**Walking robot kit, powered by sunlight or a battery**

**Who and why**
- For children from 8 years and their parents, who want a toy that they build themselves and that then walks on sunlight.
- Sold by an online brand and posted unbuilt. A kit that arrives cracked, can't be finished or falls over comes back to us.

**What it must do**
- Walk on two legs on a hard floor, at 10 mm/s or more, in full sun alone or on one cell alone.
- Keep its feet on floors up to 2 degrees out of level in any direction, with or without the cell in place.
- Let the user choose sun or cell, and stop it in any light.
- Let the user aim the solar panel by hand; it stays where it is put.
- Survive a fall from a table (750 mm) and still walk.

**Limits**
- Standing, with the panel forward: 180 mm high, 150 mm long, 90 mm wide.
- 250 g with its cell.
- Packed: nothing in the box deeper than 60 mm.
- Indoors and dry outdoor use; no rain.
- EN 71-1 and EN 62115.

**Must fit**
- One AA cell (IEC R6, 14.5 x 50.5 mm at most), 1.5 V.

**Building it**
- With a screwdriver and long-nose pliers. No soldering, glue or press work at home.
- A swapped or reversed connection must not be possible.

**Volume and maker**
- 30,000 kits a year.
- The maker is a toy factory that works in plastics and small metal parts. Its assembly is by hand, with small bench presses; there is no automatic line.

---

## What the sun and one cell allow

In full sun, 51 x 21 mm of silicon receives about 1.05 W and gives 0.17 W at 16%. Three strips in series make 1.5 V at 0.11 A, the same voltage as the cell, so one motor serves both supplies.

A common 130-size toy motor idles at about 0.2 A, more than the panel gives. A low-current size 300 motor idles at 0.02 A and stalls at 0.18 A with 1.2 mN m. On the panel it stalls at 1.2 x (0.11 - 0.02)/(0.18 - 0.02) = 0.68 mN m. Everything that walks must live on that.

## Standing on one leg

At each step the whole weight, 0.197 kg x 9.81 = 1.9 N, stands on one foot. The legs' outer faces lie 33.9 mm from the middle plane.

| Way to balance | Result |
|---|---|
| Plain feet, body sways over each one | Needs a sideways axis and a second motion |
| **Feet that reach under the body** | No extra motion; the feet must interleave |

Each foot is a U, 75 mm long, with prongs 51.5 mm long that end 17.6 mm past the middle plane. The motor, on the left, moves the weight about 21.6 x 16/197 = 1.8 mm off centre. With the centre of gravity taken high, at 100 mm, a 2 degree floor and 4 degrees of estimated play and flex move its line another 10.5 mm. That makes 12.3 mm. Bending the stalk fully aside adds about 2 mm, and taking the cell out another 0.5 mm: 14.8 mm in all, which leaves 2.8 mm of sole. Prongs of 47.5 mm would end 1.2 mm short. The longer ones stay 8.3 mm away from the other foot's bar, and where prongs cross, the raised foot passes 8 mm clear.

Fore and aft, the danger is the change of feet. The weight must lie ahead of the landing heel, or the robot falls back. Without the cell the estimated margin is 7 mm. The stalk bent fully aside takes about 2 mm of it and a 2 degree floor 3.5 mm, which leaves 1.5 mm; a foot of 71 mm, with 2 mm less heel, would be 0.5 mm short. That is also why the crank is short and the dome thin.

## A leg path from one turning shaft

| Drive | Why it wins or loses |
|---|---|
| A motor in each leg | Shares 0.11 A between two motors and needs control to hold the step |
| Crank, and a leg sliding in a guide | 4.4 N of side load x friction 0.3 x 6.5 mm adds about 9 mN m |
| **Crank and link, the leg as coupler** | Turning pivots only; cranks half a turn apart keep the step |

The crank is 6.5 mm, the leg 55.3 mm from knee to hip, the link 29 mm, and the fixed pivots are 37.4 mm apart. The crank can turn fully only while it is shorter than 29 + 37.4 - 55.3 = 11 mm.

Lifting asks about 1.9 N x 6.5 mm = 12 mN m. Friction in knees and journals is put at 10 more, so 22 mN m at the crank.

## Knees that don't let it lean

On the right foot, the weight hangs 26.7 + 1.8 = 28.5 mm to the side of the knee's bearing: 1.9 N x 28.5 = 54 mN m of roll. A 3 mm plate with 0.2 mm of play would tip by 3.8 degrees. So the knee turns in a 6.5 mm long eye in the crank with 0.15 mm of play, which tips by 1.3 degrees.

The brass sleeve there is clamped to the leg by an M3 screw and lock nut. At hips and link pins, shorter sleeves carry the 3 mm plates. Every sleeve leaves 0.3 mm of end play, so a child can tighten the screw fully and the joint still turns.

## From 1,750 to 17 rpm

At an estimated 53 mm a turn, 10 mm/s needs 11.3 rpm. Four stages of 32 to 10 teeth give 104.9 to 1, so 16.7 rpm without load. Three stages would need wheels of 47 teeth, 23.5 mm across at module 0.5; the case has 20.9 mm inside.

| At the crank, after four meshes at 90% | mN m |
|---|---|
| Needed | 22 |
| Panel, stalled | 46 |
| Cell, rated | 34 |
| Cell, stalled, without the fuse's loss | 83 |
| Cell, stalled, with the fuse's 0.6 ohm | 76 |

The last mesh has module 0.6 and a wheel 4.5 mm wide. At stall its pinion carries 83/(9.6 x 0.9) = 9.6 N, about 14 MPa at the tooth root with a form factor of 0.25. Acetal takes nearly five times that once. Under repeated load it takes 20 to 30 MPa, and walking at 22 mN m asks about 4.

The output gear runs in the case on its own 5.5 mm journals. A 3 mm hexagon shaft slides through it. Each crank is pressed up to a shoulder and clipped, so a relaxed press fit can't let it go.

## Body, head and panel

One upright chest plate carries the cell in front and the gearbox behind. Side plates slot over its edges and hold the link pins.

The panel stands on a soft 2 mm steel wire in a corrugated sleeve: the hand bends it and it stays. The wire ends in an eye clamped to the panel's mount, where the panel tilts through 120 degrees. The mount's 54 x 18 mm pad backs the brittle cells in the post.

## Materials and processes at 30,000 a year

| Pieces | Material | Process | What it asks of the shape |
|---|---|---|---|
| Legs, links, side plates | ABS | Moulded | Parted on the middle plane, since both faces have rounded edges |
| Chest plate, gear case and cover, panel mount | ABS | Moulded | Draft on ribs and bosses; slides for cross holes |
| Dome, dome bracket | PC | Moulded | No rib behind the visible skin; one material, so solvent cement joins them |
| Gears, cranks, collar | Acetal | Moulded | Gates clear of running faces |
| Feet | Galvanised steel DX51D, 1 mm | Stamped, tumbled | Relief slots beside the bend |
| Pivot and knee sleeves | Brass C260 | Headed | One flange |
| Crank shaft | Steel 11SMnPb30 | Sawn from hexagon bar, turned, plated | Shoulder and groove at each end |
| Gear pins, axle | Stainless 304 wire | Cut; headed and knurled | Plain cylinders; one head |
| Stalk core | Steel C10C | Wire bending, cut thread | Full wire section in the eye |
| Stalk ferrule | Brass C360 | Turned | All from one end |

Motor, panel, cell holder, fuse, switch, connectors, corrugated sleeve, screws and clips are bought.

## Wiring

An ON-OFF-ON slide switch joins the motor to the panel, to nothing or to the cell. Holder, fuse, switch, crimp cap and panel come as one soldered harness. Its only plug, the motor's, is keyed and can't be reversed. A second plug of that kind, on the panel's leads, would also fit the motor's socket and bypass the switch. A tie through the chest plate takes the bundle's pull off the switch. No wire crosses a leg joint.

In the holder, two ribs stand 0.7 mm proud of the plus contact. A cell's pip, 1 mm high or more, reaches the contact between them; the flat end of a reversed cell stops on the ribs.

Without a fuse, a short circuit could burn a child, most of all with a rechargeable cell. A resettable one at the holder's plus tag carries 0.75 A, four times what the stalled motor draws. At its highest resistance, 0.6 ohm, a shorted rechargeable cell still drives 1.2/0.6 = 2 A through it, and it trips at 1.5 A. At the walking load of 0.06 A it takes 0.04 V, or 4% of the speed. Once tripped it gets hot itself, so it wears a sleeve, and its heat has to be tested.

## Who builds what

The factory does the press, solder and cement work: gearbox with cranks, harness with panel and stalk, and head. At home:

1. Bolt holder and switch to the chest plate, then gearbox, stalk and head.
2. Pin each link to its side plate, slot the plate on and screw it fast.
3. Bolt each foot to its leg, then pin knee and hip.
4. Put the cell in, close the plug and tie the wires.

Legs, links and feet come off with the same tools. The gearbox is replaced whole.

## Check against the brief

| Target | Verdict |
|---|---|
| 180 x 150 x 90 mm | Met: 154 x 120 x 74 mm |
| 250 g | Met by estimate: 197 g |
| 10 mm/s, sun or cell | To be tested; if the peak load lasted all the way round, about 11 mm/s in the sun and 10.4 mm/s on a fresh cell. At 1.2 V, from a part-used or rechargeable one, it would be only 7 mm/s: before release, the load round a whole turn must be worked out and, if that still gives less than 10 mm/s, a stronger winding chosen that also starts on the panel |
| 2 degrees out of level | To be tested; with the stalk bent fully aside and the cell out, only 2.8 mm of margin is left sideways and 1.5 mm backward. Backward, play in pitch isn't counted yet; 1 degree would take 1.7 mm, so it must be added and the heel lengthened to suit |
| Sun, cell or off | Met: a switch with three places, good for 0.5 A where the stalled motor draws 0.18 A |
| Panel aimed by hand | Met by bending and tilting; holding to be tested, and how often the wire bends before it breaks and leaves a sharp end |
| Fall from a table | **Missed** if it lands on a foot; landings on dome, panel or legs to be tested |
| Packed depth 60 mm | Met: the head is deepest, 46.4 mm |
| Arrives uncracked | Not shown: the packing has yet to be designed, then dropped with the kit inside |
| Dry outdoor use | Not shown: sunlight makes plain ABS brittle, so a UV-stabilised grade must be specified |
| AA cell | Met: 14.6 mm bay for 14.5 mm, and 53.4 mm between the contacts for 50.5 mm and the spring |
| Home tools | Met, with cross-head screwdrivers of sizes 0 and 1; a building trial with children of 8 is still to come |
| No swapped or reversed connection | Met: a single plug, which is keyed, and ribs that keep a reversed cell off the plus contact |
| EN 71-1, EN 62115 | To be tested, with the heat of the tripped fuse; a stalled motor draws 0.27 W at most |

One more weak spot can't stay: there is no slip clutch. It would have to slip between 83 and 400 mN m and hold that setting for years. Without it, a hard landing on a foot can break teeth.

The model that follows doesn't have this change yet, and it holds up the release: fit a slip clutch between output gear and crank shaft, so that the cranks stay half a turn apart. Drop and wear tests must prove its setting, and it may need a wider case.

design.py (build123d, millimetres) builds the pieces and their assembly, and ends with product, the parts list, where each made piece names the folder of its shop programs. Its other words: bodies: what moves as one, the first standing still; joins: how the copies of a body hold; joints: a tree, each at 0 in the pose drawn; holds_by: the pair that keeps a setting, or hand, or load; flexible: thin and springy; stops: copies that meet at the end of a range; loops: pins that close a linkage; couples: gears, screws, belts and cables; cables: drawn only; order: each copy with the way it comes from, and how far; show: about six seconds of the product at work; in_place: wound, tied or threaded where it sits; yearly: how many are made in a year; spec: the ratings, loads, sizes and flows of such a product; drives: what moves each axis; balances: it walks, flies, swims or balances. Part 1 of 2:

FILE: design.py
"""Solar and battery walking robot kit: a two-legged walker with one motor and a four-bar linkage for each leg."""
import functools
import math

from build123d import *


# The body's own axes start on the crank shaft: u forward, y to the robot's left, v up along the chest plate.
RIGHT, LEFT = -1, 1
SIDES = (RIGHT, LEFT)
PLATE_T = 3  # legs, links, side plates and chest plate
EDGE_R = 0.8  # their rounded edges
DRAFT = 0.5  # degrees, on ribs and bosses
LEAD_IN = 0.3
M2_HOLE, M3_HOLE = 2.2, 3.2
M2_NUT_AF, M2_NUT_H, M2_LOCK_H = 4, 1.6, 2.2
M3_NUT_AF, M3_NUT_H, M3_LOCK_H = 5.5, 2.4, 4
NUT_PLAY = 0.1
TAPPING_HOLE, TAPPING_PILOT, TAPPING_BOSS_D = 2.3, 1.75, 5  # for the 2.2 tapping screws

# Linkage
CRANK_R = 6.5  # short, so that each heel lands well behind the robot's weight
CRANK_ANGLE = 214  # the right crank, from forward through up; the left one is opposite
KNEE, HIP = (-16, 48.5), (20, 90.5)  # on the leg, from the middle of the sole
LINK_L, LINK_W = 29, 12.5
LINK_PIVOT = (8, 36.5)

# Pivots: screw and lock nut clamp a flanged sleeve, and the plate turns on it
SLEEVE_D, SLEEVE_BORE = 4.5, 3.1
SLEEVE_FLANGE_D, SLEEVE_FLANGE_T = 7, 0.8
END_PLAY, RUN_PLAY = 0.3, 0.2
SLEEVE_L = SLEEVE_FLANGE_T + PLATE_T + END_PLAY
PIVOT_HOLE = SLEEVE_D + RUN_PLAY
WASHER_D, WASHER_T = 10, 0.5

# Knees: they carry the body's roll on one foot, so each sleeve is clamped to its leg and turns in a long eye of the acetal crank
CRANK_T, CRANK_EYE_D, BORE_PLAY = 6.5, 8.4, 0.15
KNEE_SLEEVE_L = SLEEVE_FLANGE_T + CRANK_T + END_PLAY
KNEE_WASHER_D = 6  # ISO 7092 M3

# Chest plate
CHEST_U, CHEST_W, CHEST_V, CHEST_R = 15.5, 52, (-9.8, 65.5), 3.5
CHEST_FRONT = CHEST_U + PLATE_T
EAR_Y, EAR_T, EAR_U, EAR_LOW, EAR_R = 18, 2, 4.5, 44.5, 5  # ribs on its back for the dome and the side plates
WIRE_HOLE, WIRE_HOLE_D = (5, 52), 5.6  # passes the motor's plug
ANCHOR_AT, ANCHOR_GAP = (-12.2, 48.5), 4  # two holes for the tie that takes the bundle's pull off the switch's tags
NUT_POCKET = 1.8  # for the holder's nuts

# Layers, outward from the middle
SIDE_Y = CHEST_W / 2  # outer faces
LINK_Y = SIDE_Y + SLEEVE_L - END_PLAY / 2
LEG_Y = LINK_Y + SLEEVE_L - END_PLAY / 2

# Side plate
SIDE_U, SIDE_LOW, SIDE_TOPS, SIDE_R = (-0.5, 28.3), 26.3, (64, 56), 7
SIDE_SLOT_V, SLOT_PLAY = 49, 0.1
SIDE_SCREW = (7.5, 48.7)

# Foot
FOOT_T, FOOT_L, FOOT_BAR, PRONG_L, PRONG_W = 1, 75, 8, 51.5, 7  # long enough for the stalk bent fully aside, cell in or out
FOOT_CORNER_R, FOOT_INNER_R, PRONG_R = 4, 2.5, 2.5
TAB_W, TAB_H, TAB_R, BEND_R = 25, 11, 2, 0.8
RELIEF_W, RELIEF_DEPTH = 1.5, 2  # beside the bend
FOOT_SCREWS = [(-6.25, 6), (6.25, 6)]
FOOT_RAKE = 1  # toe up on the leg

# Leg: corners of the outline with their radii, from the heel round by the toe
LEG_SOLE = [(-21.5, FOOT_T, 1), (22.5, FOOT_T, 5.5)]  # in the foot's axes; this edge stands on the foot and sets its rake
LEG_OUTLINE = [(13, 27.2, 55), (-4, 43, 3.5), (30.6, 75.5, 10), (30.6, 100.5, 11.4),
               (7.5, 100.5, 11.4), (7.5, 80.5, 3), (-21.8, 54.7, 5), (-41.7, 53.2, 8.7), (-20.2, 14, 10)]

# Dome
DOME_R, DOME_H = 38.5, 27.5  # a cap of a sphere
DOME_T = 1.1  # thin, since weight behind the landing heel tips the walker
DOME_D = 2 * math.sqrt(DOME_H * (2 * DOME_R - DOME_H))
DOME_LIP, DOME_LIP_H = 0.2, 1.5
DOME_SCREW, DOME_TILT = (9.5, 61), 8
DOME_EYE = (3.3, -13)  # the screw's place, from the middle of the rim
BEAD_W, BEAD_H = 1, 0.4  # a low frame in the crown that locates the bracket and leaves no sink mark
BRACKET_W, BRACKET_T, BRACKET_ARCH_T, BRACKET_BOSS_L = 10, 1.3, 1.6, 4.5  # an arch with two tabs, cemented into the dome
BRACKET_PILOT = 1.85  # polycarbonate takes a wider pilot than ABS
BRACKET_Y, BRACKET_END = EAR_Y - EAR_T, CHEST_U - DOME_SCREW[0] - SLOT_PLAY  # the tabs' outer faces; their edges, from the screw

# Gear train: four stages of 32 to 10 teeth, 104.9 to 1; the last has coarser and wider teeth
MODULE, OUTPUT_MODULE, PINION_Z, WHEEL_Z, SHIFT = 0.5, 0.6, 10, 32, 0.3
PRESSURE_ANGLE, DEDENDUM, ROOT_FILLET, BACKLASH = 20, 1.35, 0.3, 0.08
ADDENDA = {PINION_Z: 1, WHEEL_Z: 1.1}  # long teeth stay in mesh when the load takes up the bores' play
STAGE = WHEEL_Z / PINION_Z
TRAIN = ((OUTPUT_MODULE, 78), (MODULE, 76), (MODULE, 95), (MODULE, 226))  # each stage's module and way to the next axis, from the crank shaft to the motor
GEAR_Y = (-3.9, -1, 2, 6.9)  # the wheels' left faces, from the output gear on
WHEEL_W, OUTPUT_W, GEAR_L, GEAR_PLAY = 2.2, 4.5, 7.5, 0.5
WEB_R, WEB_DEPTH = (2.8, 6), 0.5  # the gates lie sunk in the webs, clear of all that runs
OUTPUT_WEB_R, OUTPUT_WEB_DEPTH = (4, 7.2), 1.2
PINION_L, PINION_BORE_L, GATE_DIMPLE_D, GATE_DIMPLE = 5.1, 4, 2.2, 0.3  # the motor's shaft bottoms in the pinion
PIN_D, PIN_L, PIN_HOLE, PIN_LEAD_IN = 2, 19, 2.05, 0.5
AXLE_HEAD_D, AXLE_HEAD_H = 3.2, 0.6  # it lies beside the motor, where an anvil backs it while the collar is pressed on
KNURL_D, KNURL_L = 1.85, 5  # the axle's end, whose straight knurl rises to PIN_D; drawn plain
PRESS = 0.06  # interference of acetal hubs on steel; a knurl, or the hexagon and the clips, hold them when it relaxes

# Gear case, in two halves that meet on the middle plane
CASE_U, CASE_TOP, CASE_Y, CASE_T = (-8, 15.3), 46.5, 10.2, 1.2
CASE_END_R, CASE_WAIST_R = 11.8, 6  # the rear wall swells round the output gear
STEP_V, STEP_H = 13.5, 0.8  # above this line the cover stands further out
CASE_SCREW_IN, CASE_BOSS_D = 3.4, 6.3
SPIGOT_D, SPIGOT_H, MOTOR_WALL = 4, 1.5, 1  # spigots locate the cover; the wall under the motor's screws
CASE_SCREWS = [(CASE_U[1] - CASE_SCREW_IN, CASE_SCREW_IN - CASE_END_R), (CASE_U[1] - CASE_SCREW_IN, CASE_TOP - CASE_SCREW_IN),
               (CASE_U[0] + CASE_SCREW_IN, CASE_TOP - CASE_SCREW_IN)]
PIN_BOSS_D, PIN_BOSS_FLAT, SHAFT_BOSS_D, BOSS_Y = 4.4, 1.7, 8.2, 12.5  # a thrust boss has a flat where the wheel before it passes
AXLE_BOSS_D, AXLE_BOSS_Y, COLLAR_D, COLLAR_L = 6.2, 14.5, 5.2, 5  # the collar is pressed home on this boss
AXLE_Y = CASE_Y + AXLE_HEAD_H
AXLE_L = AXLE_Y + AXLE_BOSS_Y + COLLAR_L
LUG_V, LUG_L, LUG_HOLE_Y = (-1, 38), 7, CASE_Y + TAPPING_BOSS_D / 2  # bosses for the screws through the chest plate

# Crank shaft: it slides through the output gear, whose own journals and shoulders run in the case; each crank is pressed up to a shoulder and clipped
SHAFT_AF, SHAFT_L, SHAFT_END_D, SHAFT_PLAY = 3, 59.8, 2, 0.05
JOURNAL_D, OUTPUT_HUB_D, OUTPUT_SEAT_L = 5.5, 7.5, 8  # the hexagon has draft beyond its seat
OUTPUT_HUB_Y, JOURNAL_Y = CASE_Y - CASE_T - GEAR_PLAY / 2, BOSS_Y + GEAR_PLAY
CLIP_D, CLIP_T, CLIP_MOUTH, GROOVE_D, GROOVE_W = 4, 0.4, 1.28, 1.5, 0.5  # DIN 6799 1.5
CLIP_DEPTH, CRANK_FLOOR, CRANK_SEAT_L, CRANK_HUB_D, CRANK_HUB_BORE = 1.5, 1.2, 6, 5.8, 3.6
CRANK_HUB_L = LINK_Y - JOURNAL_Y - SLOT_PLAY
CLIP_PLAY = 0.2  # under each clip, so that it enters its groove over any crank's moulded floor
CLIP_Y = LINK_Y - CLIP_DEPTH + CLIP_PLAY
GROOVE_Y, SHOULDER_Y = CLIP_Y + CLIP_T / 2, LINK_Y - CLIP_DEPTH - CRANK_FLOOR

# Motor, size 300: a low-current type that starts on the panel
MOTOR_D, MOTOR_L, MOTOR_CAP, MOTOR_TAGS, MOTOR_TAG_R = 24.4, 12.3, 2.5, 2.5, 8
MOTOR_SHAFT_D, MOTOR_SHAFT_L, MOTOR_BOSS_D, MOTOR_BOSS_H = 2, 6, 6, 1.2  # the shaft's knurl is drawn plain
MOTOR_SCREW_R, MOTOR_TURN, MOTOR_TAG_Z = 8.5, 90, -MOTOR_L - 0.6 * MOTOR_TAGS
MOTOR_RPM, MOTOR_RATED, MOTOR_STALL, MESH_EFFICIENCY = 1750, 0.0005, 0.0012, 0.9  # on 1.5 V; N m
PINION_Y = CASE_Y - MOTOR_SHAFT_L + PINION_BORE_L

# Cell (IEC R6, AA) and its holder
CELL_D, CELL_L, CELL_PIP_D, CELL_PIP_H = 14.3, 50.3, 5.1, 1.2
HOLDER_L, HOLDER_W, HOLDER_H, HOLDER_T, HOLDER_V = 57, 16.6, 16.4, 1.2, 17
HOLDER_SIDE_H, HOLDER_GRIP_H, HOLDER_GRIP_L, HOLDER_SCREW_GAP = 8, 11.4, 18, 24
CELL_BAY = 14.6
HOLDER_RIB_GAP, HOLDER_RIB_T = 6.6, 0.7  # before the plus contact: a cell's pip passes between the ribs, its flat end doesn't
CELL_Z = HOLDER_T + CELL_BAY / 2
CONTACT_T, CONTACT_RIVET_D, HOLDER_TAG_R = 0.6, 2, 3.5
FUSE_L, FUSE_W, FUSE_T, FUSE_X = 14, 8.4, 3.6, -1  # in its sleeve, flat under the plus tag

# Slide switch with three places: sun, off, cell
SWITCH_AT, SWITCH_SCREW_GAP = (-13.2, 61.5), 15
SWITCH_L, SWITCH_H, SWITCH_W, SWITCH_FLANGE_L, SWITCH_FLANGE_T = 10.5, 5, 5.5, 19.5, 0.4
SWITCH_LEVER, SWITCH_LEVER_H, SWITCH_TAG_GAP, SWITCH_TAG_L = 3, 4, 3.5, 3.5
SWITCH_THROW = 2  # each way from off

# Stalk: a split corrugated sleeve on a soft wire, which has a cut thread at its root and is curled to an eye at its tip
STALK_D, STALK_BORE, STALK_PITCH, STALK_RIBS, STALK_SLIT = 7.8, 5.4, 2.5, 14, 1.5
STALK_START, STALK_RISE, STALK_TURN = (21.2, 61.8), 8, 45  # the slit lies down and to the right
CORE_START, CORE_RISE = (13, 62), 9
CORE_D, CORE_PITCH, CORE_THREAD_L, CORE_ROOT, CORE_BEND_R, CORE_RUN = 2, 0.4, 9, 13, 4, 33.4
FERRULE_D, FERRULE_L, FERRULE_FLANGE_D, FERRULE_FLANGE_T = 4, 7, 6, 2.2
FERRULE_BORE, FERRULE_THREAD_L = 2.1, 3  # its plain mouth makes the wire bend beyond the thread
EYE_R, EYE_ANGLE = 2.2, 270  # the eye keeps the wire's full section, so the stalk bends along its length
M2_WASHER_D, M2_WASHER_T = 5, 0.3
MOUNT_L, MOUNT_W, MOUNT_T = 54, 18, 1.6  # backs the brittle cells
MOUNT_LUG_R, MOUNT_LUG_W, MOUNT_LUG_T, MOUNT_H = 3, 7.5, 3.6, 5.2  # the eye is clamped to this lug, and the panel tilts on it

# Solar panel
PANEL_L, PANEL_W, PANEL_T, PANEL_BASE_T, PANEL_BEVEL, PANEL_OFFSET = 60, 30, 3, 0.8, 3.8, 2
PANEL_FACING = 41  # its normal, from forward
PANEL_TILTS = (-19.2, 100.8)  # up to the dome, down to the cell holder
CELLS_L, CELLS_W, CELLS_T, BUS_W, FINGER_W, FINGERS = 51, 21, 0.3, 1.6, 0.3, 7
CELL_STRIPS, STRIP_GAP = 3, 0.2  # three cells of 0.5 V in series; the bus bar dips from each one's face to the next one's back
PAD_D, PAD_Y = 3, 12  # solder pads on its back

# Wiring
WIRE_D, BUNDLE_D, LOOP_R, TURN_R = 1, 4.2, 4, 3.3
DOWN, BACK_UP = 1, -1
TIE_W, TIE_T, TIE_HEAD = 1.8, 0.7, 3
BUNDLE_TOP, BUNDLE_LEAN, TIES_AT = (31.2, -11, 53), (3, 7), (23.5, 29.5)  # it hangs inward and forward
WRAP_T, WRAP_PITCH, WRAP_TURNS = 0.6, 2.2, 3
CAP_D, CAP_L, CAP_BORE, CAP_AT, CAP_RISE = 3.8, 8, 2.8, (33.5, -6, 58), 17

# Keyed two-pole connector for the motor, the only one, so that nothing can be swapped
PLUG_T, PLUG_W, PLUG_L, PLUG_KEY, PLUG_DEPTH = 2.2, 3.8, 5, 0.5, 3
SOCKET_T, SOCKET_W, SOCKET_L, POLE_PITCH, POLE_D = 4, 5, 6.5, 1.5, 1.1
CONNECTOR_L = PLUG_L - PLUG_DEPTH + SOCKET_L
MOTOR_PLUG_U = 12  # behind the chest plate


def polar(length, angle, start=(0, 0)):
    return start[0] + length * math.cos(math.radians(angle)), start[1] + length * math.sin(math.radians(angle))


def bearing(a, b):
    return math.degrees(math.atan2(b[1] - a[1], b[0] - a[0]))


def pitched(at, angle):
    """A frame at (u, v) in the middle plane, nose up by the angle."""
    return Pos(at[0], 0, at[1]) * Rot(0, -angle, 0)


def linkage(crank_angle):
    """The frames of the leg and of the link, in the body's axes."""
    knee, thigh = polar(CRANK_R, crank_angle), math.dist(KNEE, HIP)
    span = math.dist(knee, LINK_PIVOT)
    slope = bearing(knee, LINK_PIVOT) - math.degrees(math.acos((thigh**2 + span**2 - LINK_L**2) / (2 * thigh * span)))
    leg = pitched(knee, slope - bearing(KNEE, HIP)) * Pos(-KNEE[0], 0, -KNEE[1])
    return leg, pitched(LINK_PIVOT, bearing(LINK_PIVOT, polar(thigh, slope, knee)))


# The right foot stands flat on the floor, and the linkage places all else
CRANK_ANGLES = {RIGHT: CRANK_ANGLE, LEFT: CRANK_ANGLE + 180}
SOLE = pitched((0, 0), FOOT_RAKE)
BODY = (linkage(CRANK_ANGLE)[0] * SOLE).inverse()
CRANK = {side: BODY * pitched((0, 0), CRANK_ANGLES[side]) for side in SIDES}
LEG = {side: BODY * linkage(CRANK_ANGLES[side])[0] for side in SIDES}
FOOT = {side: LEG[side] * SOLE for side in SIDES}
LINK = {side: BODY * linkage(CRANK_ANGLES[side])[1] for side in SIDES}

# Axes of the train (crank shaft, third, second and first compound gear, motor), with the turn that meshes each
AXES, TURNS = [(0, 0)], [CRANK_ANGLE]
for module, way in TRAIN:
    AXES.append(polar(module * (PINION_Z + WHEEL_Z) / 2, way, AXES[-1]))
    TURNS.append(way + 180 + (180 - WHEEL_Z * (TURNS[-1] - way)) / PINION_Z)
MOTOR_SCREWS = [polar(side * MOTOR_SCREW_R, MOTOR_TURN, AXES[4]) for side in SIDES]

# Along the stalk
CORE = BODY * pitched(CORE_START, 0)
CORE_KNEE = Pos(CORE_ROOT, 0, CORE_BEND_R) * Rot(0, -CORE_RISE, 0) * Pos(0, 0, -CORE_BEND_R)
STALK = BODY * pitched(STALK_START, STALK_RISE) * Rot(0, 90, 0) * Rot(0, 0, -STALK_TURN)
EYE = CORE * CORE_KNEE * pitched((CORE_RUN, -EYE_R), PANEL_FACING - CORE_RISE)
MOUNT = EYE * Pos(MOUNT_H, 0, 0) * Rot(0, 90, 0)
PANEL = MOUNT * Pos(PANEL_OFFSET, 0, 0)

HOLDER_SCREWS = [(0, HOLDER_V + side * HOLDER_SCREW_GAP / 2) for side in SIDES]
SWITCH_SCREWS = [(SWITCH_AT[0] + side * SWITCH_SCREW_GAP / 2, SWITCH_AT[1]) for side in SIDES]
LUG_SCREWS = [(side * LUG_HOLE_Y, v) for side in SIDES for v in LUG_V]
ANCHOR_HOLES = [(ANCHOR_AT[0] + side * ANCHOR_GAP / 2, ANCHOR_AT[1]) for side in SIDES]
LOW, HIGH = (Align.CENTER, Align.CENTER, Align.MIN), (Align.CENTER, Align.CENTER, Align.MAX)


def across(frame, at, y, toward=RIGHT, turn=0):
    """A place whose z axis points to one side of the robot."""
    return frame * Pos(at[0], y, at[1]) * Rot(90, 0, 0) * Rot(0, 0, turn) * Rot(0 if toward == RIGHT else 180, 0, 0)


def on_chest(at, u, back=False, turn=0):
    """A place at (y, v) whose z axis points forward, or back."""
    return BODY * Plane.YZ.location * Pos(*at, u) * Rot(0, 180 * back, 0) * Rot(0, 0, turn)


def rounded(corners):
    """An outline through corners (x, y, radius)."""
    with BuildSketch(mode=Mode.PRIVATE) as outline:
        with BuildLine():
            Polyline(*[c[:2] for c in corners], close=True)
        make_face()
        for x, y, radius in corners:
            if radius:
                fillet(outline.vertices().sort_by_distance((x, y, 0))[0], radius)
    return outline.sketch


def turned(profile):
    """A solid of revolution about z, from points (radius, z)."""
    with BuildPart(mode=Mode.PRIVATE) as solid:
        with BuildSketch(Plane.XZ):
            with BuildLine():
                Polyline(*profile, close=True)
            make_face()
        revolve(axis=Axis.Z)
    return solid.part


@functools.cache
def teeth(module, count):
    """An involute spur gear's outline with rounded roots, and a tooth on +x."""
    pitch, pressure, shift = module * count / 2, math.radians(PRESSURE_ANGLE), SHIFT if count == PINION_Z else -SHIFT
    base, tip, root = pitch * math.cos(pressure), pitch + module * (ADDENDA[count] + shift), pitch - module * (DEDENDUM - shift)
    thickness = module * (math.pi / 2 + 2 * shift * math.tan(pressure)) - BACKLASH / 2

    def half(radius):
        roll = math.acos(min(base / radius, 1))
        return math.degrees(thickness / (2 * pitch) + math.tan(pressure) - pressure - math.tan(roll) + roll)

    radii = [base + (tip - base) * f for f in (0, 0.12, 0.35, 0.65, 1)]
    with BuildSketch(mode=Mode.PRIVATE) as tooth:
        with BuildLine():
            for way in SIDES:
                Line(polar(root / 2, way * half(base)), polar(base, way * half(base)))
                Spline(*[polar(r, way * half(r)) for r in radii])
            ThreePointArc(polar(tip, -half(tip)), (tip, 0), polar(tip, half(tip)))
            Line(polar(root / 2, -half(base)), polar(root / 2, half(base)))
        make_face()
    with BuildSketch(mode=Mode.PRIVATE) as outline:
        Circle(root)
        with PolarLocations(0, count):
            add(tooth.sketch)
        fillet([v for v in outline.vertices() if math.isclose(math.hypot(v.X, v.Y), root, abs_tol=1e-4)], ROOT_FILLET * module)
    return outline.sketch


def lead_in(d, size=LEAD_IN):
    """The cone that eases a hole's mouth on z = 0, the hole running to +z."""
    return turned([(0, 0), (d / 2 + size, 0), (d / 2 - 0.1, size + 0.1), (0, size + 0.1)])


def hexagon_seat(flats, depth, mouth=LEAD_IN):
    """A bore for the crank shaft, with a tapered mouth of that length on z = 0."""
    with BuildPart(mode=Mode.PRIVATE) as seat:
        with BuildSketch():
            RegularPolygon(flats / 2, 6, major_radius=False)
        extrude(amount=depth)
        with BuildSketch():
            RegularPolygon((flats + LEAD_IN) / 2, 6, major_radius=False)
        with BuildSketch(Plane.XY.offset(mouth)):
            RegularPolygon(flats / 2, 6, major_radius=False)
        loft()
    return seat.part


def web_recess(radii, depth):
    """The ring that thins a wheel's web, from its face on z = 0 toward +z."""
    inner, outer = radii
    return turned([(inner, 0), (outer, 0), (outer - depth / 3, depth), (inner + depth / 3, depth)])


def on_leg(x, z, *radius):
    """A point of the foot, in the leg's axes."""
    at = (SOLE * Pos(x, 0, z)).position
    return at.X, at.Z, *radius


def make_leg():
    with BuildPart() as leg:
        extrude(rounded([on_leg(*corner) for corner in LEG_SOLE] + LEG_OUTLINE), PLATE_T / 2, dir=(0, 0, 1), both=True)
        fillet(leg.faces().filter_by(Axis.Z).edges(), EDGE_R)
        with Locations(HIP):
            Hole(PIVOT_HOLE / 2)
        with Locations(KNEE):
            Hole(M3_HOLE / 2)
        with Locations(*[on_leg(*at) for at in FOOT_SCREWS]):
            Hole(M2_HOLE / 2)
    return leg.part


def make_link():
    with BuildPart() as link:
        with BuildSketch():
            with Locations((LINK_L / 2, 0)):
                SlotCenterToCenter(LINK_L, LINK_W)
        extrude(amount=PLATE_T / 2, both=True)
        fillet(link.faces().filter_by(Axis.Z).edges(), EDGE_R)
        Hole(PIVOT_HOLE / 2)
        with Locations((LINK_L, 0)):
            Hole(M3_HOLE / 2)
    return link.part


def make_side_plate():
    (rear, front), (high, low) = SIDE_U, SIDE_TOPS
    with BuildPart() as plate:
        extrude(rounded([(rear, SIDE_LOW, SIDE_R), (front, SIDE_LOW, SIDE_R), (front, low, SIDE_R), (CHEST_U + PLATE_T / 2, low, 0),
                         (CHEST_U + PLATE_T / 2, high, 0), (rear, high, SIDE_R)]), PLATE_T / 2, dir=(0, 0, 1), both=True)
        fillet(plate.faces().filter_by(Axis.Z).edges(), EDGE_R)
        with Locations((CHEST_U + PLATE_T / 2, SIDE_SLOT_V)):  # the slot that straddles the chest plate
            Box(PLATE_T + 2 * SLOT_PLAY, high, 2 * PLATE_T, align=(Align.CENTER, Align.MIN, Align.CENTER), mode=Mode.SUBTRACT)
        with Locations(LINK_PIVOT):
            Hole(M3_HOLE / 2)
        with Locations(SIDE_SCREW):
            Hole(TAPPING_HOLE / 2)
    return plate.part


def make_chest_plate():
    """Lies with its back on z = 0; x runs across the robot."""
    low, top = CHEST_V
    ear_h, lean = CHEST_U - EAR_U, math.tan(math.radians(DRAFT))
    with BuildPart() as plate:
        with BuildSketch():
            with Locations((0, (low + top) / 2)):
                RectangleRounded(CHEST_W, top - low, CHEST_R)
        extrude(amount=PLATE_T)
        fillet(plate.faces().sort_by(Axis.Z)[-1].edges(), EDGE_R / 2)
        with Locations(*[(side * SIDE_Y, (SIDE_LOW + SIDE_SLOT_V) / 2) for side in SIDES]):  # notches for the side plates
            Box(2 * PLATE_T, SIDE_SLOT_V - SIDE_LOW + 2 * SLOT_PLAY, 3 * PLATE_T, mode=Mode.SUBTRACT)
        for side in SIDES:
            with BuildPart() as ear:
                with BuildSketch():
                    with Locations((side * (EAR_Y - EAR_T / 2), (EAR_LOW + top) / 2)):
                        Rectangle(EAR_T + 2 * lean * (CHEST_U - SIDE_SCREW[0]), top - EAR_LOW)
                extrude(amount=-ear_h, taper=DRAFT)
                fillet(ear.edges().group_by(Axis.Z)[0].sort_by(Axis.Y)[-1], EAR_R)
                fillet(ear.edges().group_by(Axis.Z)[0].sort_by(Axis.Y)[0], EAR_R / 2)
            with Locations(Location((0, SIDE_SCREW[1], SIDE_SCREW[0] - CHEST_U), (0, side * 90, 0))):  # the boss that the side plate is screwed to
                add(case_boss(TAPPING_BOSS_D, EAR_Y - EAR_T / 2, SIDE_Y - PLATE_T))
                Cylinder(TAPPING_PILOT / 2, SIDE_Y, align=LOW, mode=Mode.SUBTRACT)
                with Locations(Location((0, 0, SIDE_Y - PLATE_T), (180, 0, 0))):
                    add(lead_in(TAPPING_PILOT), mode=Mode.SUBTRACT)
        with Locations(Location((0, DOME_SCREW[1], DOME_SCREW[0] - CHEST_U), (0, 90, 0))):
            Cylinder(TAPPING_HOLE / 2, CHEST_W, mode=Mode.SUBTRACT)
        with Locations(*LUG_SCREWS):
            Cylinder(TAPPING_HOLE / 2, PLATE_T, align=LOW, mode=Mode.SUBTRACT)
        with Locations(*HOLDER_SCREWS, *SWITCH_SCREWS, *ANCHOR_HOLES, (0, CORE_START[1])):
            Cylinder(M2_HOLE / 2, PLATE_T, align=LOW, mode=Mode.SUBTRACT)
        with Locations(WIRE_HOLE):
            Cylinder(WIRE_HOLE_D / 2, PLATE_T, align=LOW, mode=Mode.SUBTRACT)
        with BuildSketch():
            with Locations(*HOLDER_SCREWS):
                RegularPolygon((M2_NUT_AF + NUT_PLAY) / 2, 6, major_radius=False)
        extrude(amount=NUT_POCKET, mode=Mode.SUBTRACT)
    return plate.part


def foot_sole():
    """The sole's outline: the leg's outer face stands on y = 0, and the prongs point to +y."""
    outer, inner = FOOT_L / 2, FOOT_L / 2 - PRONG_W
    half = [(outer, 0, FOOT_CORNER_R), (outer, PRONG_L, PRONG_R), (inner, PRONG_L, PRONG_R), (inner, FOOT_BAR, FOOT_INNER_R)]
    return half + [(-x, y, r) for x, y, r in reversed(half)]


def make_foot():
    with BuildPart() as foot:
        with BuildSketch():
            add(rounded(foot_sole()))
            with Locations(*[(side * (TAB_W + RELIEF_W) / 2, 0) for side in SIDES]):
                SlotOverall(2 * RELIEF_DEPTH, RELIEF_W, rotation=90, mode=Mode.SUBTRACT)
            Rectangle(TAB_W, 2 * BEND_R, mode=Mode.SUBTRACT)
        extrude(amount=FOOT_T, dir=(0, 0, 1))
        with BuildSketch(Plane.YZ):  # the tab, bent up against the leg
            with Locations((BEND_R, FOOT_T + BEND_R)):
                Circle(BEND_R + FOOT_T)
                Circle(BEND_R, mode=Mode.SUBTRACT)
                Rectangle(TAB_H, TAB_H, align=Align.MAX, mode=Mode.INTERSECT)
            with Locations((0, TAB_H)):
                Rectangle(FOOT_T, TAB_H - FOOT_T - BEND_R, align=Align.MAX)
        extrude(amount=TAB_W / 2, both=True)
        fillet(foot.edges().filter_by(Axis.Y).group_by(Axis.Z)[-1], TAB_R)
        with Locations(*[Location((x, 0, z), (90, 0, 0)) for x, z in FOOT_SCREWS]):
            Cylinder(M2_HOLE / 2, 4 * FOOT_T, mode=Mode.SUBTRACT)
    return foot.part


def dome_cap(inset, lip=0):
    """The dome's outer body, or with an inset the room inside it."""
    with BuildPart(mode=Mode.PRIVATE) as cap:
        with BuildSketch(Plane.XZ):
            with Locations((0, DOME_H - DOME_R)):
                Circle(DOME_R - inset)
            if lip:
                Trapezoid(DOME_D + 2 * lip, DOME_LIP_H, 90 - 2 * DRAFT, align=(Align.CENTER, Align.MIN))
            Rectangle(DOME_D, DOME_D, align=Align.MIN, mode=Mode.INTERSECT)
        revolve(axis=Axis.Z)
    return cap.part


def make_dome():
    with BuildPart() as dome:
        add(dome_cap(0, DOME_LIP))
        add(dome_cap(DOME_T), mode=Mode.SUBTRACT)
        with BuildPart() as bead:
            with BuildSketch():
                RectangleRounded(BRACKET_W + 2 * (SLOT_PLAY + BEAD_W), 2 * (BRACKET_Y + SLOT_PLAY + BEAD_W), BEAD_W)
                Rectangle(BRACKET_W + 2 * SLOT_PLAY, 2 * (BRACKET_Y + SLOT_PLAY), mode=Mode.SUBTRACT)
            extrude(amount=DOME_H)
            add(dome_cap(DOME_T / 2), mode=Mode.INTERSECT)
            add(dome_cap(DOME_T + BEAD_H), mode=Mode.SUBTRACT)
    return dome.part


def make_dome_bracket():
    """In the dome's axes. Its tabs hang between the ears; their front edges butt on the chest plate, above and below the screws, and set the tilt."""
    low, lean = DOME_EYE[1] - BRACKET_END, math.tan(math.radians(DRAFT))
    front = polar(BRACKET_END, -DOME_TILT, DOME_EYE)
    toe, shoulder = (polar(way * BRACKET_END / 2, 90 - DOME_TILT, front) for way in SIDES)
    with BuildPart() as bracket:
        with BuildSketch(Plane.XZ):  # from the side
            add(rounded([(0, low, 0), (toe[0], low + 1, 1), (*shoulder, 0), (BRACKET_W / 2, DOME_H / 2, 0), (BRACKET_W / 2, DOME_H, 0),
                         (-BRACKET_W / 2, DOME_H, 0), (-BRACKET_W / 2, DOME_H / 2, 0), (DOME_EYE[0] - BRACKET_END, low + 1, 1)]))
        extrude(amount=EAR_Y, both=True)
        with BuildSketch(Plane.YZ):
            Rectangle(2 * (BRACKET_Y + lean * DOME_EYE[0]), 2 * DOME_R)
        extrude(amount=BRACKET_W, both=True, taper=DRAFT, mode=Mode.INTERSECT)
        with Locations(Location((0, 0, DOME_H - DOME_R), (180, 0, 0))):
            Sphere(DOME_R - DOME_T, mode=Mode.INTERSECT)
        with BuildSketch(Plane.YZ.offset(-BRACKET_W)) as room:  # under the arch
            with Locations((0, DOME_H - DOME_R)):
                Circle(DOME_R - DOME_T - BRACKET_ARCH_T + lean * BRACKET_W)
            Rectangle(2 * (BRACKET_Y - BRACKET_T + lean * BRACKET_W), 2 * DOME_R, mode=Mode.INTERSECT)
            fillet(room.vertices().group_by(Axis.Y)[-1], BRACKET_T)
        half_room = extrude(amount=BRACKET_W, taper=DRAFT, mode=Mode.SUBTRACT)
        mirror(half_room, Plane.YZ, mode=Mode.SUBTRACT)
        for side in SIDES:  # bosses for the screws
            with BuildSketch(Plane.XZ.offset(-side * (BRACKET_Y - BRACKET_T / 2))):
                reach = DOME_EYE[0] + TAPPING_BOSS_D / 2
                add(rounded([(0, DOME_EYE[1] - TAPPING_BOSS_D / 2 - lean * reach, 0), (reach, DOME_EYE[1] - TAPPING_BOSS_D / 2, 0.45 * TAPPING_BOSS_D),
                             (reach, DOME_EYE[1] + TAPPING_BOSS_D / 2, 0.45 * TAPPING_BOSS_D), (0, DOME_EYE[1] + TAPPING_BOSS_D / 2 + lean * reach, 0)]))
            extrude(amount=BRACKET_BOSS_L - BRACKET_T / 2, dir=(0, -side, 0))
            with Locations(Location((DOME_EYE[0], side * (BRACKET_Y + lean * BRACKET_W), DOME_EYE[1]), (side * 90, 0, 0))):
                Cylinder(BRACKET_PILOT / 2, BRACKET_Y, align=LOW, mode=Mode.SUBTRACT)
                add(lead_in(BRACKET_PILOT), mode=Mode.SUBTRACT)
    return bracket.part


def case_outline(inset):
    rear, front, top, end = CASE_U[0] + inset, CASE_U[1] - inset, CASE_TOP - inset, CASE_END_R - inset
    waist = math.sqrt((CASE_END_R + CASE_WAIST_R) ** 2 - (CASE_U[0] - CASE_WAIST_R) ** 2)
    meet = polar(end, bearing((0, 0), (CASE_U[0] - CASE_WAIST_R, waist)))
    with BuildSketch(mode=Mode.PRIVATE) as outline:
        with BuildLine():
            walls = Polyline((0, -end), (front, -end), (front, top), (rear, top), (rear, waist))
            blend = TangentArc(walls @ 1, meet, tangent=walls % 1)
            TangentArc(blend @ 1, walls @ 0, tangent=blend % 1)
        make_face()
        fillet([outline.vertices().sort_by_distance((*at, 0))[0] for at in ((front, -end), (front, top), (rear, top))], CASE_SCREW_IN - inset)
    return outline.sketch


def case_spot(side, at):
    """A point (u, v) on a case half, which lies with its rim on z = 0 and its outside up."""
    return at[0], -side * at[1]


def case_depth(side, v):
    """From a half's rim to its outer face."""
    return CASE_Y + STEP_H * (side == RIGHT and v > STEP_V)


def case_body(side, inset):
    """A half's outer body, or with an inset the room inside it."""
    with BuildPart(mode=Mode.PRIVATE) as body:
        for depth in (CASE_Y + STEP_H, CASE_Y) if side == RIGHT else (CASE_Y,):
            with BuildPart() as tub:
                extrude(case_outline(inset), depth - inset, taper=2 * DRAFT)
                fillet(tub.faces().sort_by(Axis.Z)[-1].edges(), EDGE_R / 2)
                if depth > CASE_Y:
                    split(bisect_by=Plane.XZ.offset(-STEP_V - inset), keep=Keep.BOTTOM)
        if side == LEFT:
            mirror(about=Plane.XZ, mode=Mode.REPLACE)
    return body.part


def case_boss(d, root, tip):
    """A round boss with draft, from z = root to z = tip."""
    return turned([(0, root), (d / 2, root), (d / 2 - abs(tip - root) * math.tan(math.radians(2 * DRAFT)), tip), (0, tip)])


def cored_hole(d, depth):
    """The room of a core pin that stands on z = 0 and has tapered to d at its tip."""
    return turned([(0, -1), (d / 2 + (depth + 1) * math.tan(math.radians(DRAFT)), -1), (d / 2, depth), (0, depth)])


def thrust_boss(side, k):
    """The boss on that side of a compound gear, with the hole for its pin or axle: (boss, hole)."""
    end = (GEAR_Y[k] if side == LEFT else GEAR_L - GEAR_Y[k]) + GEAR_PLAY / 2
    floor = case_depth(side, AXES[k][1] + PIN_BOSS_D) - CASE_T
    bottom = floor if k == 1 else (PIN_L - side * STEP_H) / 2 + SLOT_PLAY
    with BuildPart(mode=Mode.PRIVATE) as boss:
        add(case_boss(PIN_BOSS_D, floor + CASE_T / 4, end))
        if side == LEFT and k < 3:
            with Locations(Location((0, 0, GEAR_Y[k + 1]), (0, 0, -TRAIN[k][1]))):
                with Locations(Location((PIN_BOSS_FLAT, 0, 0), (0, DRAFT, 0))):
                    Box(PIN_BOSS_D, 2 * PIN_BOSS_D, 3 * CASE_Y, align=(Align.MIN, Align.CENTER, Align.CENTER), mode=Mode.SUBTRACT)
    with BuildPart(mode=Mode.PRIVATE) as hole:
        with Locations((0, 0, end)):
            add(cored_hole(PIN_HOLE, bottom - end))
            add(lead_in(PIN_HOLE, LEAD_IN if side == LEFT else PIN_LEAD_IN))
    return boss.part, hole.part


def case_half(side):
    floor = CASE_Y - CASE_T
    with BuildPart(mode=Mode.PRIVATE) as half:
        add(case_body(side, 0))
        with BuildSketch():  # lugs; their flat seats stand on the chest plate
            with Locations(*[case_spot(side, (CHEST_U, v)) for v in LUG_V]):
                Rectangle(2 * LUG_L, TAPPING_BOSS_D + 2 * LUG_HOLE_Y * math.tan(math.radians(DRAFT)))
        extrude(amount=LUG_HOLE_Y + TAPPING_BOSS_D / 2, taper=DRAFT)
        fillet(half.edges().filter_by(Axis.X).group_by(Axis.Z)[-1], 0.45 * TAPPING_BOSS_D)
        split(bisect_by=Plane.YZ.offset(CHEST_U), keep=Keep.BOTTOM)
        add(case_body(side, CASE_T), mode=Mode.SUBTRACT)
        with Locations(*[Location((*case_spot(side, (CHEST_U, v)), LUG_HOLE_Y), (0, -90, 0)) for v in LUG_V]):
            Cylinder(TAPPING_PILOT / 2, LUG_L, align=LOW, mode=Mode.SUBTRACT)
            add(lead_in(TAPPING_PILOT), mode=Mode.SUBTRACT)
        for at in CASE_SCREWS:
            with Locations(case_spot(side, at)):
                add(case_boss(CASE_BOSS_D, case_depth(side, at[1]) - 0.75 * CASE_T, 0))
        for k in (1, 2, 3):
            boss, hole = thrust_boss(side, k)
            with Locations(case_spot(side, AXES[k])):
                add(boss)
                add(hole, mode=Mode.SUBTRACT)
        with Locations(case_spot(side, AXES[1])):  # the axle passes through
            if side == RIGHT:
                add(case_boss(AXLE_BOSS_D, CASE_Y - CASE_T / 4, AXLE_BOSS_Y))
            Cylinder(PIN_HOLE / 2, AXLE_BOSS_Y, align=LOW, mode=Mode.SUBTRACT)
        add(case_boss(SHAFT_BOSS_D, CASE_Y - CASE_T / 4, BOSS_Y))  # the output gear's bearing
        with Locations((0, 0, floor)):
            add(cored_hole(JOURNAL_D + BORE_PLAY, BOSS_Y - floor), mode=Mode.SUBTRACT)
            add(lead_in(JOURNAL_D + BORE_PLAY), mode=Mode.SUBTRACT)
    return half.part


def make_gear_case():
    """The left half, which carries the motor; the whole train stands in it before the cover goes on."""
    with BuildPart() as case:
        add(case_half(LEFT))
        with Locations(case_spot(LEFT, AXES[4])):  # centres the motor's boss
            Hole((MOTOR_BOSS_D + BORE_PLAY) / 2)
        with Locations(Location((*case_spot(LEFT, AXES[1]), CASE_Y), (180, 0, 0))):
            add(lead_in(PIN_HOLE, LEAD_IN / 2), mode=Mode.SUBTRACT)
        with Locations(*[case_spot(LEFT, at) for at in MOTOR_SCREWS]):
            Hole(M2_HOLE / 2)
            Cylinder(M2_HOLE, CASE_Y - MOTOR_WALL, align=LOW, mode=Mode.SUBTRACT)
        with Locations(*[(*case_spot(LEFT, at), -SPIGOT_H) for at in CASE_SCREWS]):
            add(case_boss(SPIGOT_D, SPIGOT_H, 0))
            add(cored_hole(TAPPING_PILOT, SPIGOT_H + CASE_Y - CASE_T), mode=Mode.SUBTRACT)
            add(lead_in(TAPPING_PILOT), mode=Mode.SUBTRACT)
    return case.part


def make_gear_cover():
    """The right half."""
    with BuildPart() as cover:
        add(case_half(RIGHT))
        with Locations(*[case_spot(RIGHT, at) for at in CASE_SCREWS]):
            add(cored_hole(TAPPING_HOLE, CASE_Y + STEP_H), mode=Mode.SUBTRACT)
            add(cored_hole(SPIGOT_D + BORE_PLAY, SPIGOT_H + RUN_PLAY), mode=Mode.SUBTRACT)
            add(lead_in(SPIGOT_D + BORE_PLAY), mode=Mode.SUBTRACT)
    return cover.part


def make_pinion():
    with BuildPart() as pinion:
        extrude(teeth(MODULE, PINION_Z), PINION_L, dir=(0, 0, 1))
        Cylinder((MOTOR_SHAFT_D - PRESS) / 2, PINION_BORE_L, align=LOW, mode=Mode.SUBTRACT)
        add(lead_in(MOTOR_SHAFT_D - PRESS), mode=Mode.SUBTRACT)
        with Locations((0, 0, PINION_L)):
            Cone(GATE_DIMPLE_D / 2 - GATE_DIMPLE, GATE_DIMPLE_D / 2, GATE_DIMPLE, align=HIGH, mode=Mode.SUBTRACT)
    return pinion.part


def wheel_and_pinion(pinion_module):
    with BuildPart(mode=Mode.PRIVATE) as gear:
        extrude(teeth(MODULE, WHEEL_Z), WHEEL_W, dir=(0, 0, 1))
        extrude(teeth(pinion_module, PINION_Z), GEAR_L, dir=(0, 0, 1))
        Hole((PIN_D + BORE_PLAY) / 2)
        add(lead_in(PIN_D + BORE_PLAY), mode=Mode.SUBTRACT)
        add(web_recess(WEB_R, WEB_DEPTH), mode=Mode.SUBTRACT)
    return gear.part


def make_compound_gear():
    return wheel_and_pinion(MODULE)


def make_third_gear():
    return wheel_and_pinion(OUTPUT_MODULE)


def make_output_gear():
    """Built about the case's middle plane, with its wheel toward +z."""
    near, far, lean = -GEAR_Y[0], OUTPUT_W - GEAR_Y[0], math.tan(math.radians(DRAFT))
    hub, slim = OUTPUT_HUB_D / 2, OUTPUT_HUB_D / 2 - (near + OUTPUT_HUB_Y) * lean
    tip, journal = JOURNAL_D / 2, JOURNAL_D / 2 + (JOURNAL_Y - OUTPUT_HUB_Y) * lean
    with BuildPart() as gear:
        add(turned([(0, -JOURNAL_Y), (tip, -JOURNAL_Y), (journal, -OUTPUT_HUB_Y), (slim, -OUTPUT_HUB_Y), (hub, near),
                    (hub, OUTPUT_HUB_Y), (journal, OUTPUT_HUB_Y), (tip, JOURNAL_Y), (0, JOURNAL_Y)]))
        chamfer([gear.edges().filter_by(GeomType.CIRCLE).sort_by(Axis.Z)[end] for end in (0, -1)], LEAD_IN)
        with BuildSketch(Plane.XY.offset(near)):
            add(teeth(OUTPUT_MODULE, WHEEL_Z))
        extrude(amount=OUTPUT_W, dir=(0, 0, 1))
        with Locations(Location((0, 0, near)), Location((0, 0, far), (180, 0, 0))):
            add(web_recess(OUTPUT_WEB_R, OUTPUT_WEB_DEPTH), mode=Mode.SUBTRACT)
        with Locations(Location((0, 0, -JOURNAL_Y)), Location((0, 0, JOURNAL_Y), (180, 0, 0))):
            add(hexagon_seat(SHAFT_AF + SHAFT_PLAY, JOURNAL_Y, JOURNAL_Y - OUTPUT_SEAT_L / 2), mode=Mode.SUBTRACT)
    return gear.part


def make_gear_pin():
    with BuildPart() as pin:
        Cylinder(PIN_D / 2, PIN_L)
        chamfer(pin.edges().filter_by(GeomType.CIRCLE), LEAD_IN)
    return pin.part


def knurled_end(length, knurl):
    """The profile (radius, z) of a pin's knurled end, from the full diameter to the tip."""
    seat = KNURL_D / 2
    return [(PIN_D / 2, length - knurl - LEAD_IN), (seat, length - knurl), (seat, length - LEAD_IN), (seat - LEAD_IN / 2, length), (0, length)]


def make_axle():
    with BuildPart() as axle:
        add(turned([(0, 0), (PIN_D / 2, 0), *knurled_end(AXLE_L, KNURL_L)]))
        Cylinder(AXLE_HEAD_D / 2, AXLE_HEAD_H, align=LOW)
    return axle.part


def shaft_end():
    """The profile (radius, z) that is turned on the crank shaft's end, from outside the hexagon to the tip."""
    shoulder, end, tip = SHAFT_AF / 2 - LEAD_IN / 3, SHAFT_END_D / 2, SHAFT_L / 2
    return [(shoulder + 1, SHOULDER_Y - 1), (shoulder, SHOULDER_Y), (end, SHOULDER_Y), (end, tip - LEAD_IN), (end - LEAD_IN, tip)]


def make_crank_shaft():
    with BuildPart() as shaft:
        with BuildSketch():
            RegularPolygon(SHAFT_AF / 2, 6, major_radius=False)
        extrude(amount=SHAFT_L / 2, both=True)
        add(turned([(0, -SHAFT_L / 2), *[(r, -z) for r, z in reversed(shaft_end())], *shaft_end(), (0, SHAFT_L / 2)]), mode=Mode.INTERSECT)
        with Locations(*[(0, 0, side * GROOVE_Y - GROOVE_W / 2) for side in SIDES]):
            add(make_ring(SHAFT_AF, GROOVE_D, GROOVE_W), mode=Mode.SUBTRACT)
    return shaft.part


def make_collar():
    with BuildPart() as collar:
        add(case_boss(COLLAR_D, 0, COLLAR_L))
        fillet(collar.faces().sort_by(Axis.Z)[-1].edges(), EDGE_R / 2)
        Hole((KNURL_D - PRESS) / 2)
        add(lead_in(KNURL_D - PRESS), mode=Mode.SUBTRACT)
    return collar.part


def make_crank():
    """The outer face of its eye lies on z = 0; the clip lies over the step beside it, and the hub points inward, to -z."""
    floor = CLIP_DEPTH + CRANK_FLOOR
    with BuildPart() as crank:
        with BuildSketch(Plane.XY.offset(-CLIP_DEPTH)):
            with Locations((CRANK_R / 2, 0)):
                SlotCenterToCenter(CRANK_R, CRANK_HUB_D + LEAD_IN)
        extrude(amount=CLIP_DEPTH - CRANK_T, taper=DRAFT)
        add(case_boss(CRANK_HUB_D, -CRANK_T, -CRANK_HUB_L))
        with Locations((CRANK_R, 0)):
            Cylinder(CRANK_EYE_D / 2, CLIP_DEPTH, align=HIGH)
            add(case_boss(CRANK_EYE_D, -CLIP_DEPTH, -CRANK_T))
            Hole((SLEEVE_D + BORE_PLAY) / 2)
            with Locations(Rot(180, 0, 0)):
                add(lead_in(SLEEVE_D + BORE_PLAY, LEAD_IN / 2), mode=Mode.SUBTRACT)
        Hole((SHAFT_END_D - PRESS) / 2)
        with Locations((0, 0, -floor)):
            add(lead_in(SHAFT_END_D - PRESS, LEAD_IN / 2), mode=Mode.SUBTRACT)
        with Locations((0, 0, -floor - CRANK_SEAT_L)):
            add(hexagon_seat(SHAFT_AF - PRESS, CRANK_SEAT_L), mode=Mode.SUBTRACT)
        with Locations((0, 0, -CRANK_HUB_L)):
            add(cored_hole(CRANK_HUB_BORE, CRANK_HUB_L - floor - CRANK_SEAT_L), mode=Mode.SUBTRACT)
    return crank.part


def flanged_sleeve(length):
    with BuildPart(mode=Mode.PRIVATE) as sleeve:
        Cylinder(SLEEVE_D / 2, length, align=LOW)
        chamfer(sleeve.edges().sort_by(Axis.Z)[-1], LEAD_IN / 2)
        Cylinder(SLEEVE_FLANGE_D / 2, SLEEVE_FLANGE_T, align=LOW)
        Hole(SLEEVE_BORE / 2)
    return sleeve.part


def make_pivot_sleeve():
    return flanged_sleeve(SLEEVE_L)


def make_knee_sleeve():
    return flanged_sleeve(KNEE_SLEEVE_L)


def make_stalk_core():
    along = lambda x, z: (CORE_KNEE * Pos(x, 0, z)).position
    with BuildPart() as core:
        with BuildLine() as path:
            root = Line((0, 0, 0), (CORE_ROOT, 0, 0))
            bend = TangentArc(root @ 1, CORE_KNEE.position, tangent=root % 1)
            run = Line(bend @ 1, along(CORE_RUN, 0))
            ThreePointArc(run @ 1, *[along(*polar(EYE_R, 90 - turn, (CORE_RUN, -EYE_R))) for turn in (EYE_ANGLE / 2, EYE_ANGLE)])
        with BuildSketch(Plane.YZ):
            Circle(CORE_D / 2)
        sweep(path=path.line)
    return core.part


def make_stalk_ferrule():
    with BuildPart() as ferrule:
        Cylinder(FERRULE_D / 2, FERRULE_L, align=LOW)
        chamfer(ferrule.edges().sort_by(Axis.Z)[-1], LEAD_IN)
        Cylinder(FERRULE_FLANGE_D / 2, FERRULE_FLANGE_T, align=LOW)
        Hole(CORE_D / 2)  # M2
        with Locations((0, 0, FERRULE_THREAD_L)):
            Cylinder(FERRULE_BORE / 2, FERRULE_L, align=LOW, mode=Mode.SUBTRACT)
    return ferrule.part


def make_panel_mount():
    """A pad that is stuck to the panel's back at z = 0, with a lug for the stalk's eye that is stronger than the wire."""
    lean = math.tan(math.radians(DRAFT))
    with BuildPart() as mount:
        with BuildSketch(Plane.XZ):
            with BuildLine():
                tip = CenterArc((0, -MOUNT_H), MOUNT_LUG_R, 200, 140)
                Polyline(tip @ 1, (MOUNT_LUG_W / 2, -MOUNT_T), (-MOUNT_LUG_W / 2, -MOUNT_T), tip @ 0)
            make_face()
        extrude(amount=-MOUNT_W)
        with BuildSketch(Plane.XY.offset(-MOUNT_T)):
            with Locations((0, (CORE_D + MOUNT_LUG_T) / 2)):
                Rectangle(2 * MOUNT_LUG_W, MOUNT_LUG_T + 2 * lean * (MOUNT_H - MOUNT_T))
        extrude(amount=-2 * MOUNT_H, taper=DRAFT, mode=Mode.INTERSECT)
        with BuildSketch():
            with Locations((PANEL_OFFSET, 0)):
                RectangleRounded(MOUNT_L, MOUNT_W, MOUNT_W / 4)
            with Locations((0, MOUNT_W / 2)):  # room for a socket on the lock nut
                RectangleRounded(MOUNT_LUG_W + 1, MOUNT_W - CORE_D - 2 * MOUNT_LUG_T - LEAD_IN, EDGE_R, mode=Mode.SUBTRACT)
        extrude(amount=-MOUNT_T)
        with Locations(Location((0, 0, -MOUNT_H), (90, 0, 0))):
            Cylinder(M2_HOLE / 2, MOUNT_W, mode=Mode.SUBTRACT)
    return mount.part


# Bought parts


def cross_recess(span, top, depth):
    with BuildPart(mode=Mode.PRIVATE) as recess:
        with Locations((0, 0, top)):
            Box(span, span / 4.5, depth, align=HIGH)
            Box(span / 4.5, span, depth, align=HIGH)
            Cone(span / 6, span / 2, depth, align=HIGH, mode=Mode.INTERSECT)
    return recess.part


def pan_screw(d, length, head_d, head_h, point):
    with BuildPart(mode=Mode.PRIVATE) as screw:
        Cylinder(head_d / 2, head_h, align=LOW)
        fillet(screw.faces().sort_by(Axis.Z)[-1].edges(), 0.52 * head_h)
        add(turned([(0, 0), (d / 2, 0), (d / 2, point[1] - length), (point[0] / 2, -length), (0, -length)]))
        add(cross_recess(0.55 * head_d, head_h, 0.7 * head_h), mode=Mode.SUBTRACT)
    return screw.part


def make_m2_screw(length):
    return pan_screw(2, length, 4, 1.6, (1.5, 0.25))


def make_m3_screw(length):
    return pan_screw(3, length, 5.6, 2.4, (2.3, 0.35))


def make_tapping_screw(length):
    return pan_screw(2.2, length, 4.2, 1.8, (0.4, 1.8))


def make_holder_screw():
    with BuildPart() as screw:
        add(turned([(0, 0), (1.9, 0), (1, -0.9), (1, -3.8), (0.8, -4), (0, -4)]))
        add(cross_recess(2, 0, 0.9), mode=Mode.SUBTRACT)
    return screw.part


def make_nut(d, flats, height):
    with BuildPart() as nut:
        with BuildSketch():
            RegularPolygon(flats / 2, 6, major_radius=False)
        extrude(amount=height)
        edge = flats / 16
        add(turned([(d / 2, 0), (flats / 2, 0), (0.6 * flats, edge), (0.6 * flats, height - edge), (flats / 2, height), (d / 2, height)]), mode=Mode.INTERSECT)
    return nut.part


def make_lock_nut(d, flats, height, overall):
    with BuildPart() as nut:
        add(make_nut(d, flats, height))
        add(turned([(d / 2, height), (0.475 * flats, height), (0.4 * flats, overall), (d / 2, overall)]))  # the collar with the nylon ring
    return nut.part

def make_clip():
    """An E-clip that is open toward +x."""
    with BuildPart() as clip:
        Cylinder(CLIP_D / 2, CLIP_T, align=LOW)
        Hole(GROOVE_D / 2)
        Box(CLIP_D, CLIP_MOUTH, CLIP_T, align=(Align.MIN, Align.CENTER, Align.MIN), mode=Mode.SUBTRACT)
    return clip.part


def make_ring(outside, bore, length):
    with BuildPart(mode=Mode.PRIVATE) as ring:
        Cylinder(outside / 2, length, align=LOW)
        Hole(bore / 2)
    return ring.part


def make_motor():
    with BuildPart() as motor:
        Cylinder(MOTOR_D / 2, MOTOR_L - MOTOR_CAP, align=HIGH)
        fillet(motor.faces().sort_by(Axis.Z)[-1].edges(), 0.9)
        Cylinder(MOTOR_D / 2 - 0.5, MOTOR_L, align=HIGH)  # end cap
        Cylinder(MOTOR_BOSS_D / 2, MOTOR_BOSS_H, align=LOW)
        Cylinder(MOTOR_SHAFT_D / 2 + 0.02, 2 * MOTOR_BOSS_H + 2, mode=Mode.SUBTRACT)
        with Locations((0, 0, -MOTOR_L)):
            Cylinder(MOTOR_BOSS_D / 2, MOTOR_TAGS / 2, align=HIGH)  # rear bearing
            with GridLocations(2 * MOTOR_TAG_R, 0, 2, 1):
                Box(0.4, 2.4, MOTOR_TAGS, align=HIGH)  # terminals
        with GridLocations(2 * MOTOR_SCREW_R, 0, 2, 1):
            Cylinder(1, 3, align=HIGH, mode=Mode.SUBTRACT)  # M2
    return motor.part


def make_motor_shaft():
    with BuildPart() as shaft:
        with Locations((0, 0, MOTOR_SHAFT_L)):
            Cylinder(MOTOR_SHAFT_D / 2, MOTOR_SHAFT_L + MOTOR_BOSS_H + 0.9, align=HIGH)
        chamfer(shaft.edges().group_by(Axis.Z)[-1], 0.2)
    return shaft.part


def make_cell():
    with BuildPart() as cell:
        Cylinder(CELL_D / 2, CELL_L - CELL_PIP_H, align=LOW)
        fillet(cell.edges().filter_by(GeomType.CIRCLE), 0.5)
        Cylinder(CELL_PIP_D / 2, CELL_L, align=LOW)
    return cell.part


def make_cell_holder():
    """For one IEC R6 (AA) cell, which lies along y with its plus pole at -y."""
    room = HOLDER_L - 2 * HOLDER_T
    with BuildPart() as tray:
        with BuildSketch(Plane.XZ):
            with Locations((0, CELL_Z)):
                Circle(HOLDER_W / 2)
            Rectangle(HOLDER_W, CELL_Z, align=(Align.CENTER, Align.MIN))
            Rectangle(HOLDER_W, HOLDER_H, align=(Align.CENTER, Align.MIN), mode=Mode.INTERSECT)
        extrude(amount=HOLDER_L / 2, both=True)
        with BuildSketch(Plane.XZ):
            with Locations((0, CELL_Z)):
                Circle(CELL_BAY / 2)
                Rectangle(CELL_BAY, CELL_BAY / 2, align=(Align.CENTER, Align.MAX))
            with Locations((0, HOLDER_GRIP_H)):
                Rectangle(2 * HOLDER_W, HOLDER_H, align=(Align.CENTER, Align.MIN))
        extrude(amount=room / 2, both=True, mode=Mode.SUBTRACT)
        with Locations((0, 0, HOLDER_SIDE_H)):  # only the grips in the middle close over the cell
            with GridLocations(0, (room + HOLDER_GRIP_L) / 2, 1, 2):
                Box(2 * HOLDER_W, (room - HOLDER_GRIP_L) / 2, HOLDER_H, align=LOW, mode=Mode.SUBTRACT)
        with Locations((0, CONTACT_T - room / 2, 0)):  # ribs that keep a reversed cell off the plus contact
            with GridLocations((HOLDER_W + HOLDER_RIB_GAP) / 2, 0, 2, 1):
                Box((HOLDER_W - HOLDER_RIB_GAP) / 2, HOLDER_RIB_T, HOLDER_SIDE_H, align=(Align.CENTER, Align.MIN, Align.MIN))
        with GridLocations(0, HOLDER_SCREW_GAP, 1, 2):
            add(turned([(0, 0), (M2_HOLE / 2, 0), (M2_HOLE / 2, HOLDER_T - 0.8), (1.9, HOLDER_T), (0, HOLDER_T)]), mode=Mode.SUBTRACT)
        with Locations(Location((0, 0, CELL_Z), (90, 0, 0))):
            Cylinder(CONTACT_RIVET_D / 2, HOLDER_L, mode=Mode.SUBTRACT)
    return tray.part


def make_holder_contact():
    """A rivet through the holder's end wall, whose inner face is z = 0, with a solder tag outside."""
    with BuildPart() as contact:
        Cylinder(CELL_PIP_D / 2 + 1.5, CONTACT_T, align=LOW)
        Cylinder(CONTACT_RIVET_D / 2, HOLDER_T, align=HIGH)
        with BuildSketch(Plane.XY.offset(-HOLDER_T)):
            with Locations((1.5, 0)):
                SlotOverall(6.5, 3.5)
        extrude(amount=-CONTACT_T / 2)
    return contact.part


def make_fuse():
    """In its contact's axes, flat on the solder tag; the short leads in its sleeve are not drawn."""
    with BuildPart() as fuse:
        with Locations((FUSE_X, 0, -HOLDER_T - CONTACT_T / 2)):
            Box(FUSE_L, FUSE_W, FUSE_T, align=HIGH)
        fillet(fuse.edges().filter_by(Axis.X), EDGE_R)
    return fuse.part


def make_holder_spring():
    """The conical spring at the minus pole, drawn 0.3 into the cell that it presses."""
    height = HOLDER_L - 2 * HOLDER_T - 2 * CONTACT_T - CELL_L + 0.3 - 0.5
    coil = Helix(pitch=height / 2.5, height=height, radius=3.6, center=(0, 0, CONTACT_T + 0.25), cone_angle=-20)
    with BuildPart() as spring:
        with BuildSketch(Plane(coil @ 0, z_dir=coil % 0)):
            Circle(0.25)
        sweep(path=coil, is_frenet=True)
    return spring.part


def make_switch():
    with BuildPart() as body:
        with BuildSketch():
            RectangleRounded(SWITCH_FLANGE_L, SWITCH_H, 1.5)
        extrude(amount=SWITCH_FLANGE_T)
        Box(SWITCH_L, SWITCH_H, SWITCH_W, align=LOW)
        fillet(body.edges().filter_by(Axis.X).group_by(Axis.Z)[-1], 0.5)
        with GridLocations(SWITCH_SCREW_GAP, 0, 2, 1):
            Hole(M2_HOLE / 2)
        with Locations((0, SWITCH_H / 2, SWITCH_W / 2)):
            Box(SWITCH_LEVER + 2 * SWITCH_THROW + 0.1, 4, SWITCH_LEVER + 0.2, mode=Mode.SUBTRACT)
    return body.part


def make_switch_tag():
    with BuildPart() as tag:
        Box(0.4, SWITCH_TAG_L, 1.6, align=(Align.CENTER, Align.MAX, Align.CENTER))
        fillet(tag.edges().filter_by(Axis.X).group_by(Axis.Y)[0], 0.6)
    return tag.part


def make_switch_lever():
    with BuildPart() as lever:
        with Locations((0, SWITCH_H / 2 + SWITCH_LEVER_H, SWITCH_W / 2)):
            Box(SWITCH_LEVER, SWITCH_LEVER_H + 1.95, SWITCH_LEVER, align=(Align.CENTER, Align.MAX, Align.CENTER))
        fillet(lever.faces().sort_by(Axis.Y)[-1].edges(), 0.4)
    return lever.part
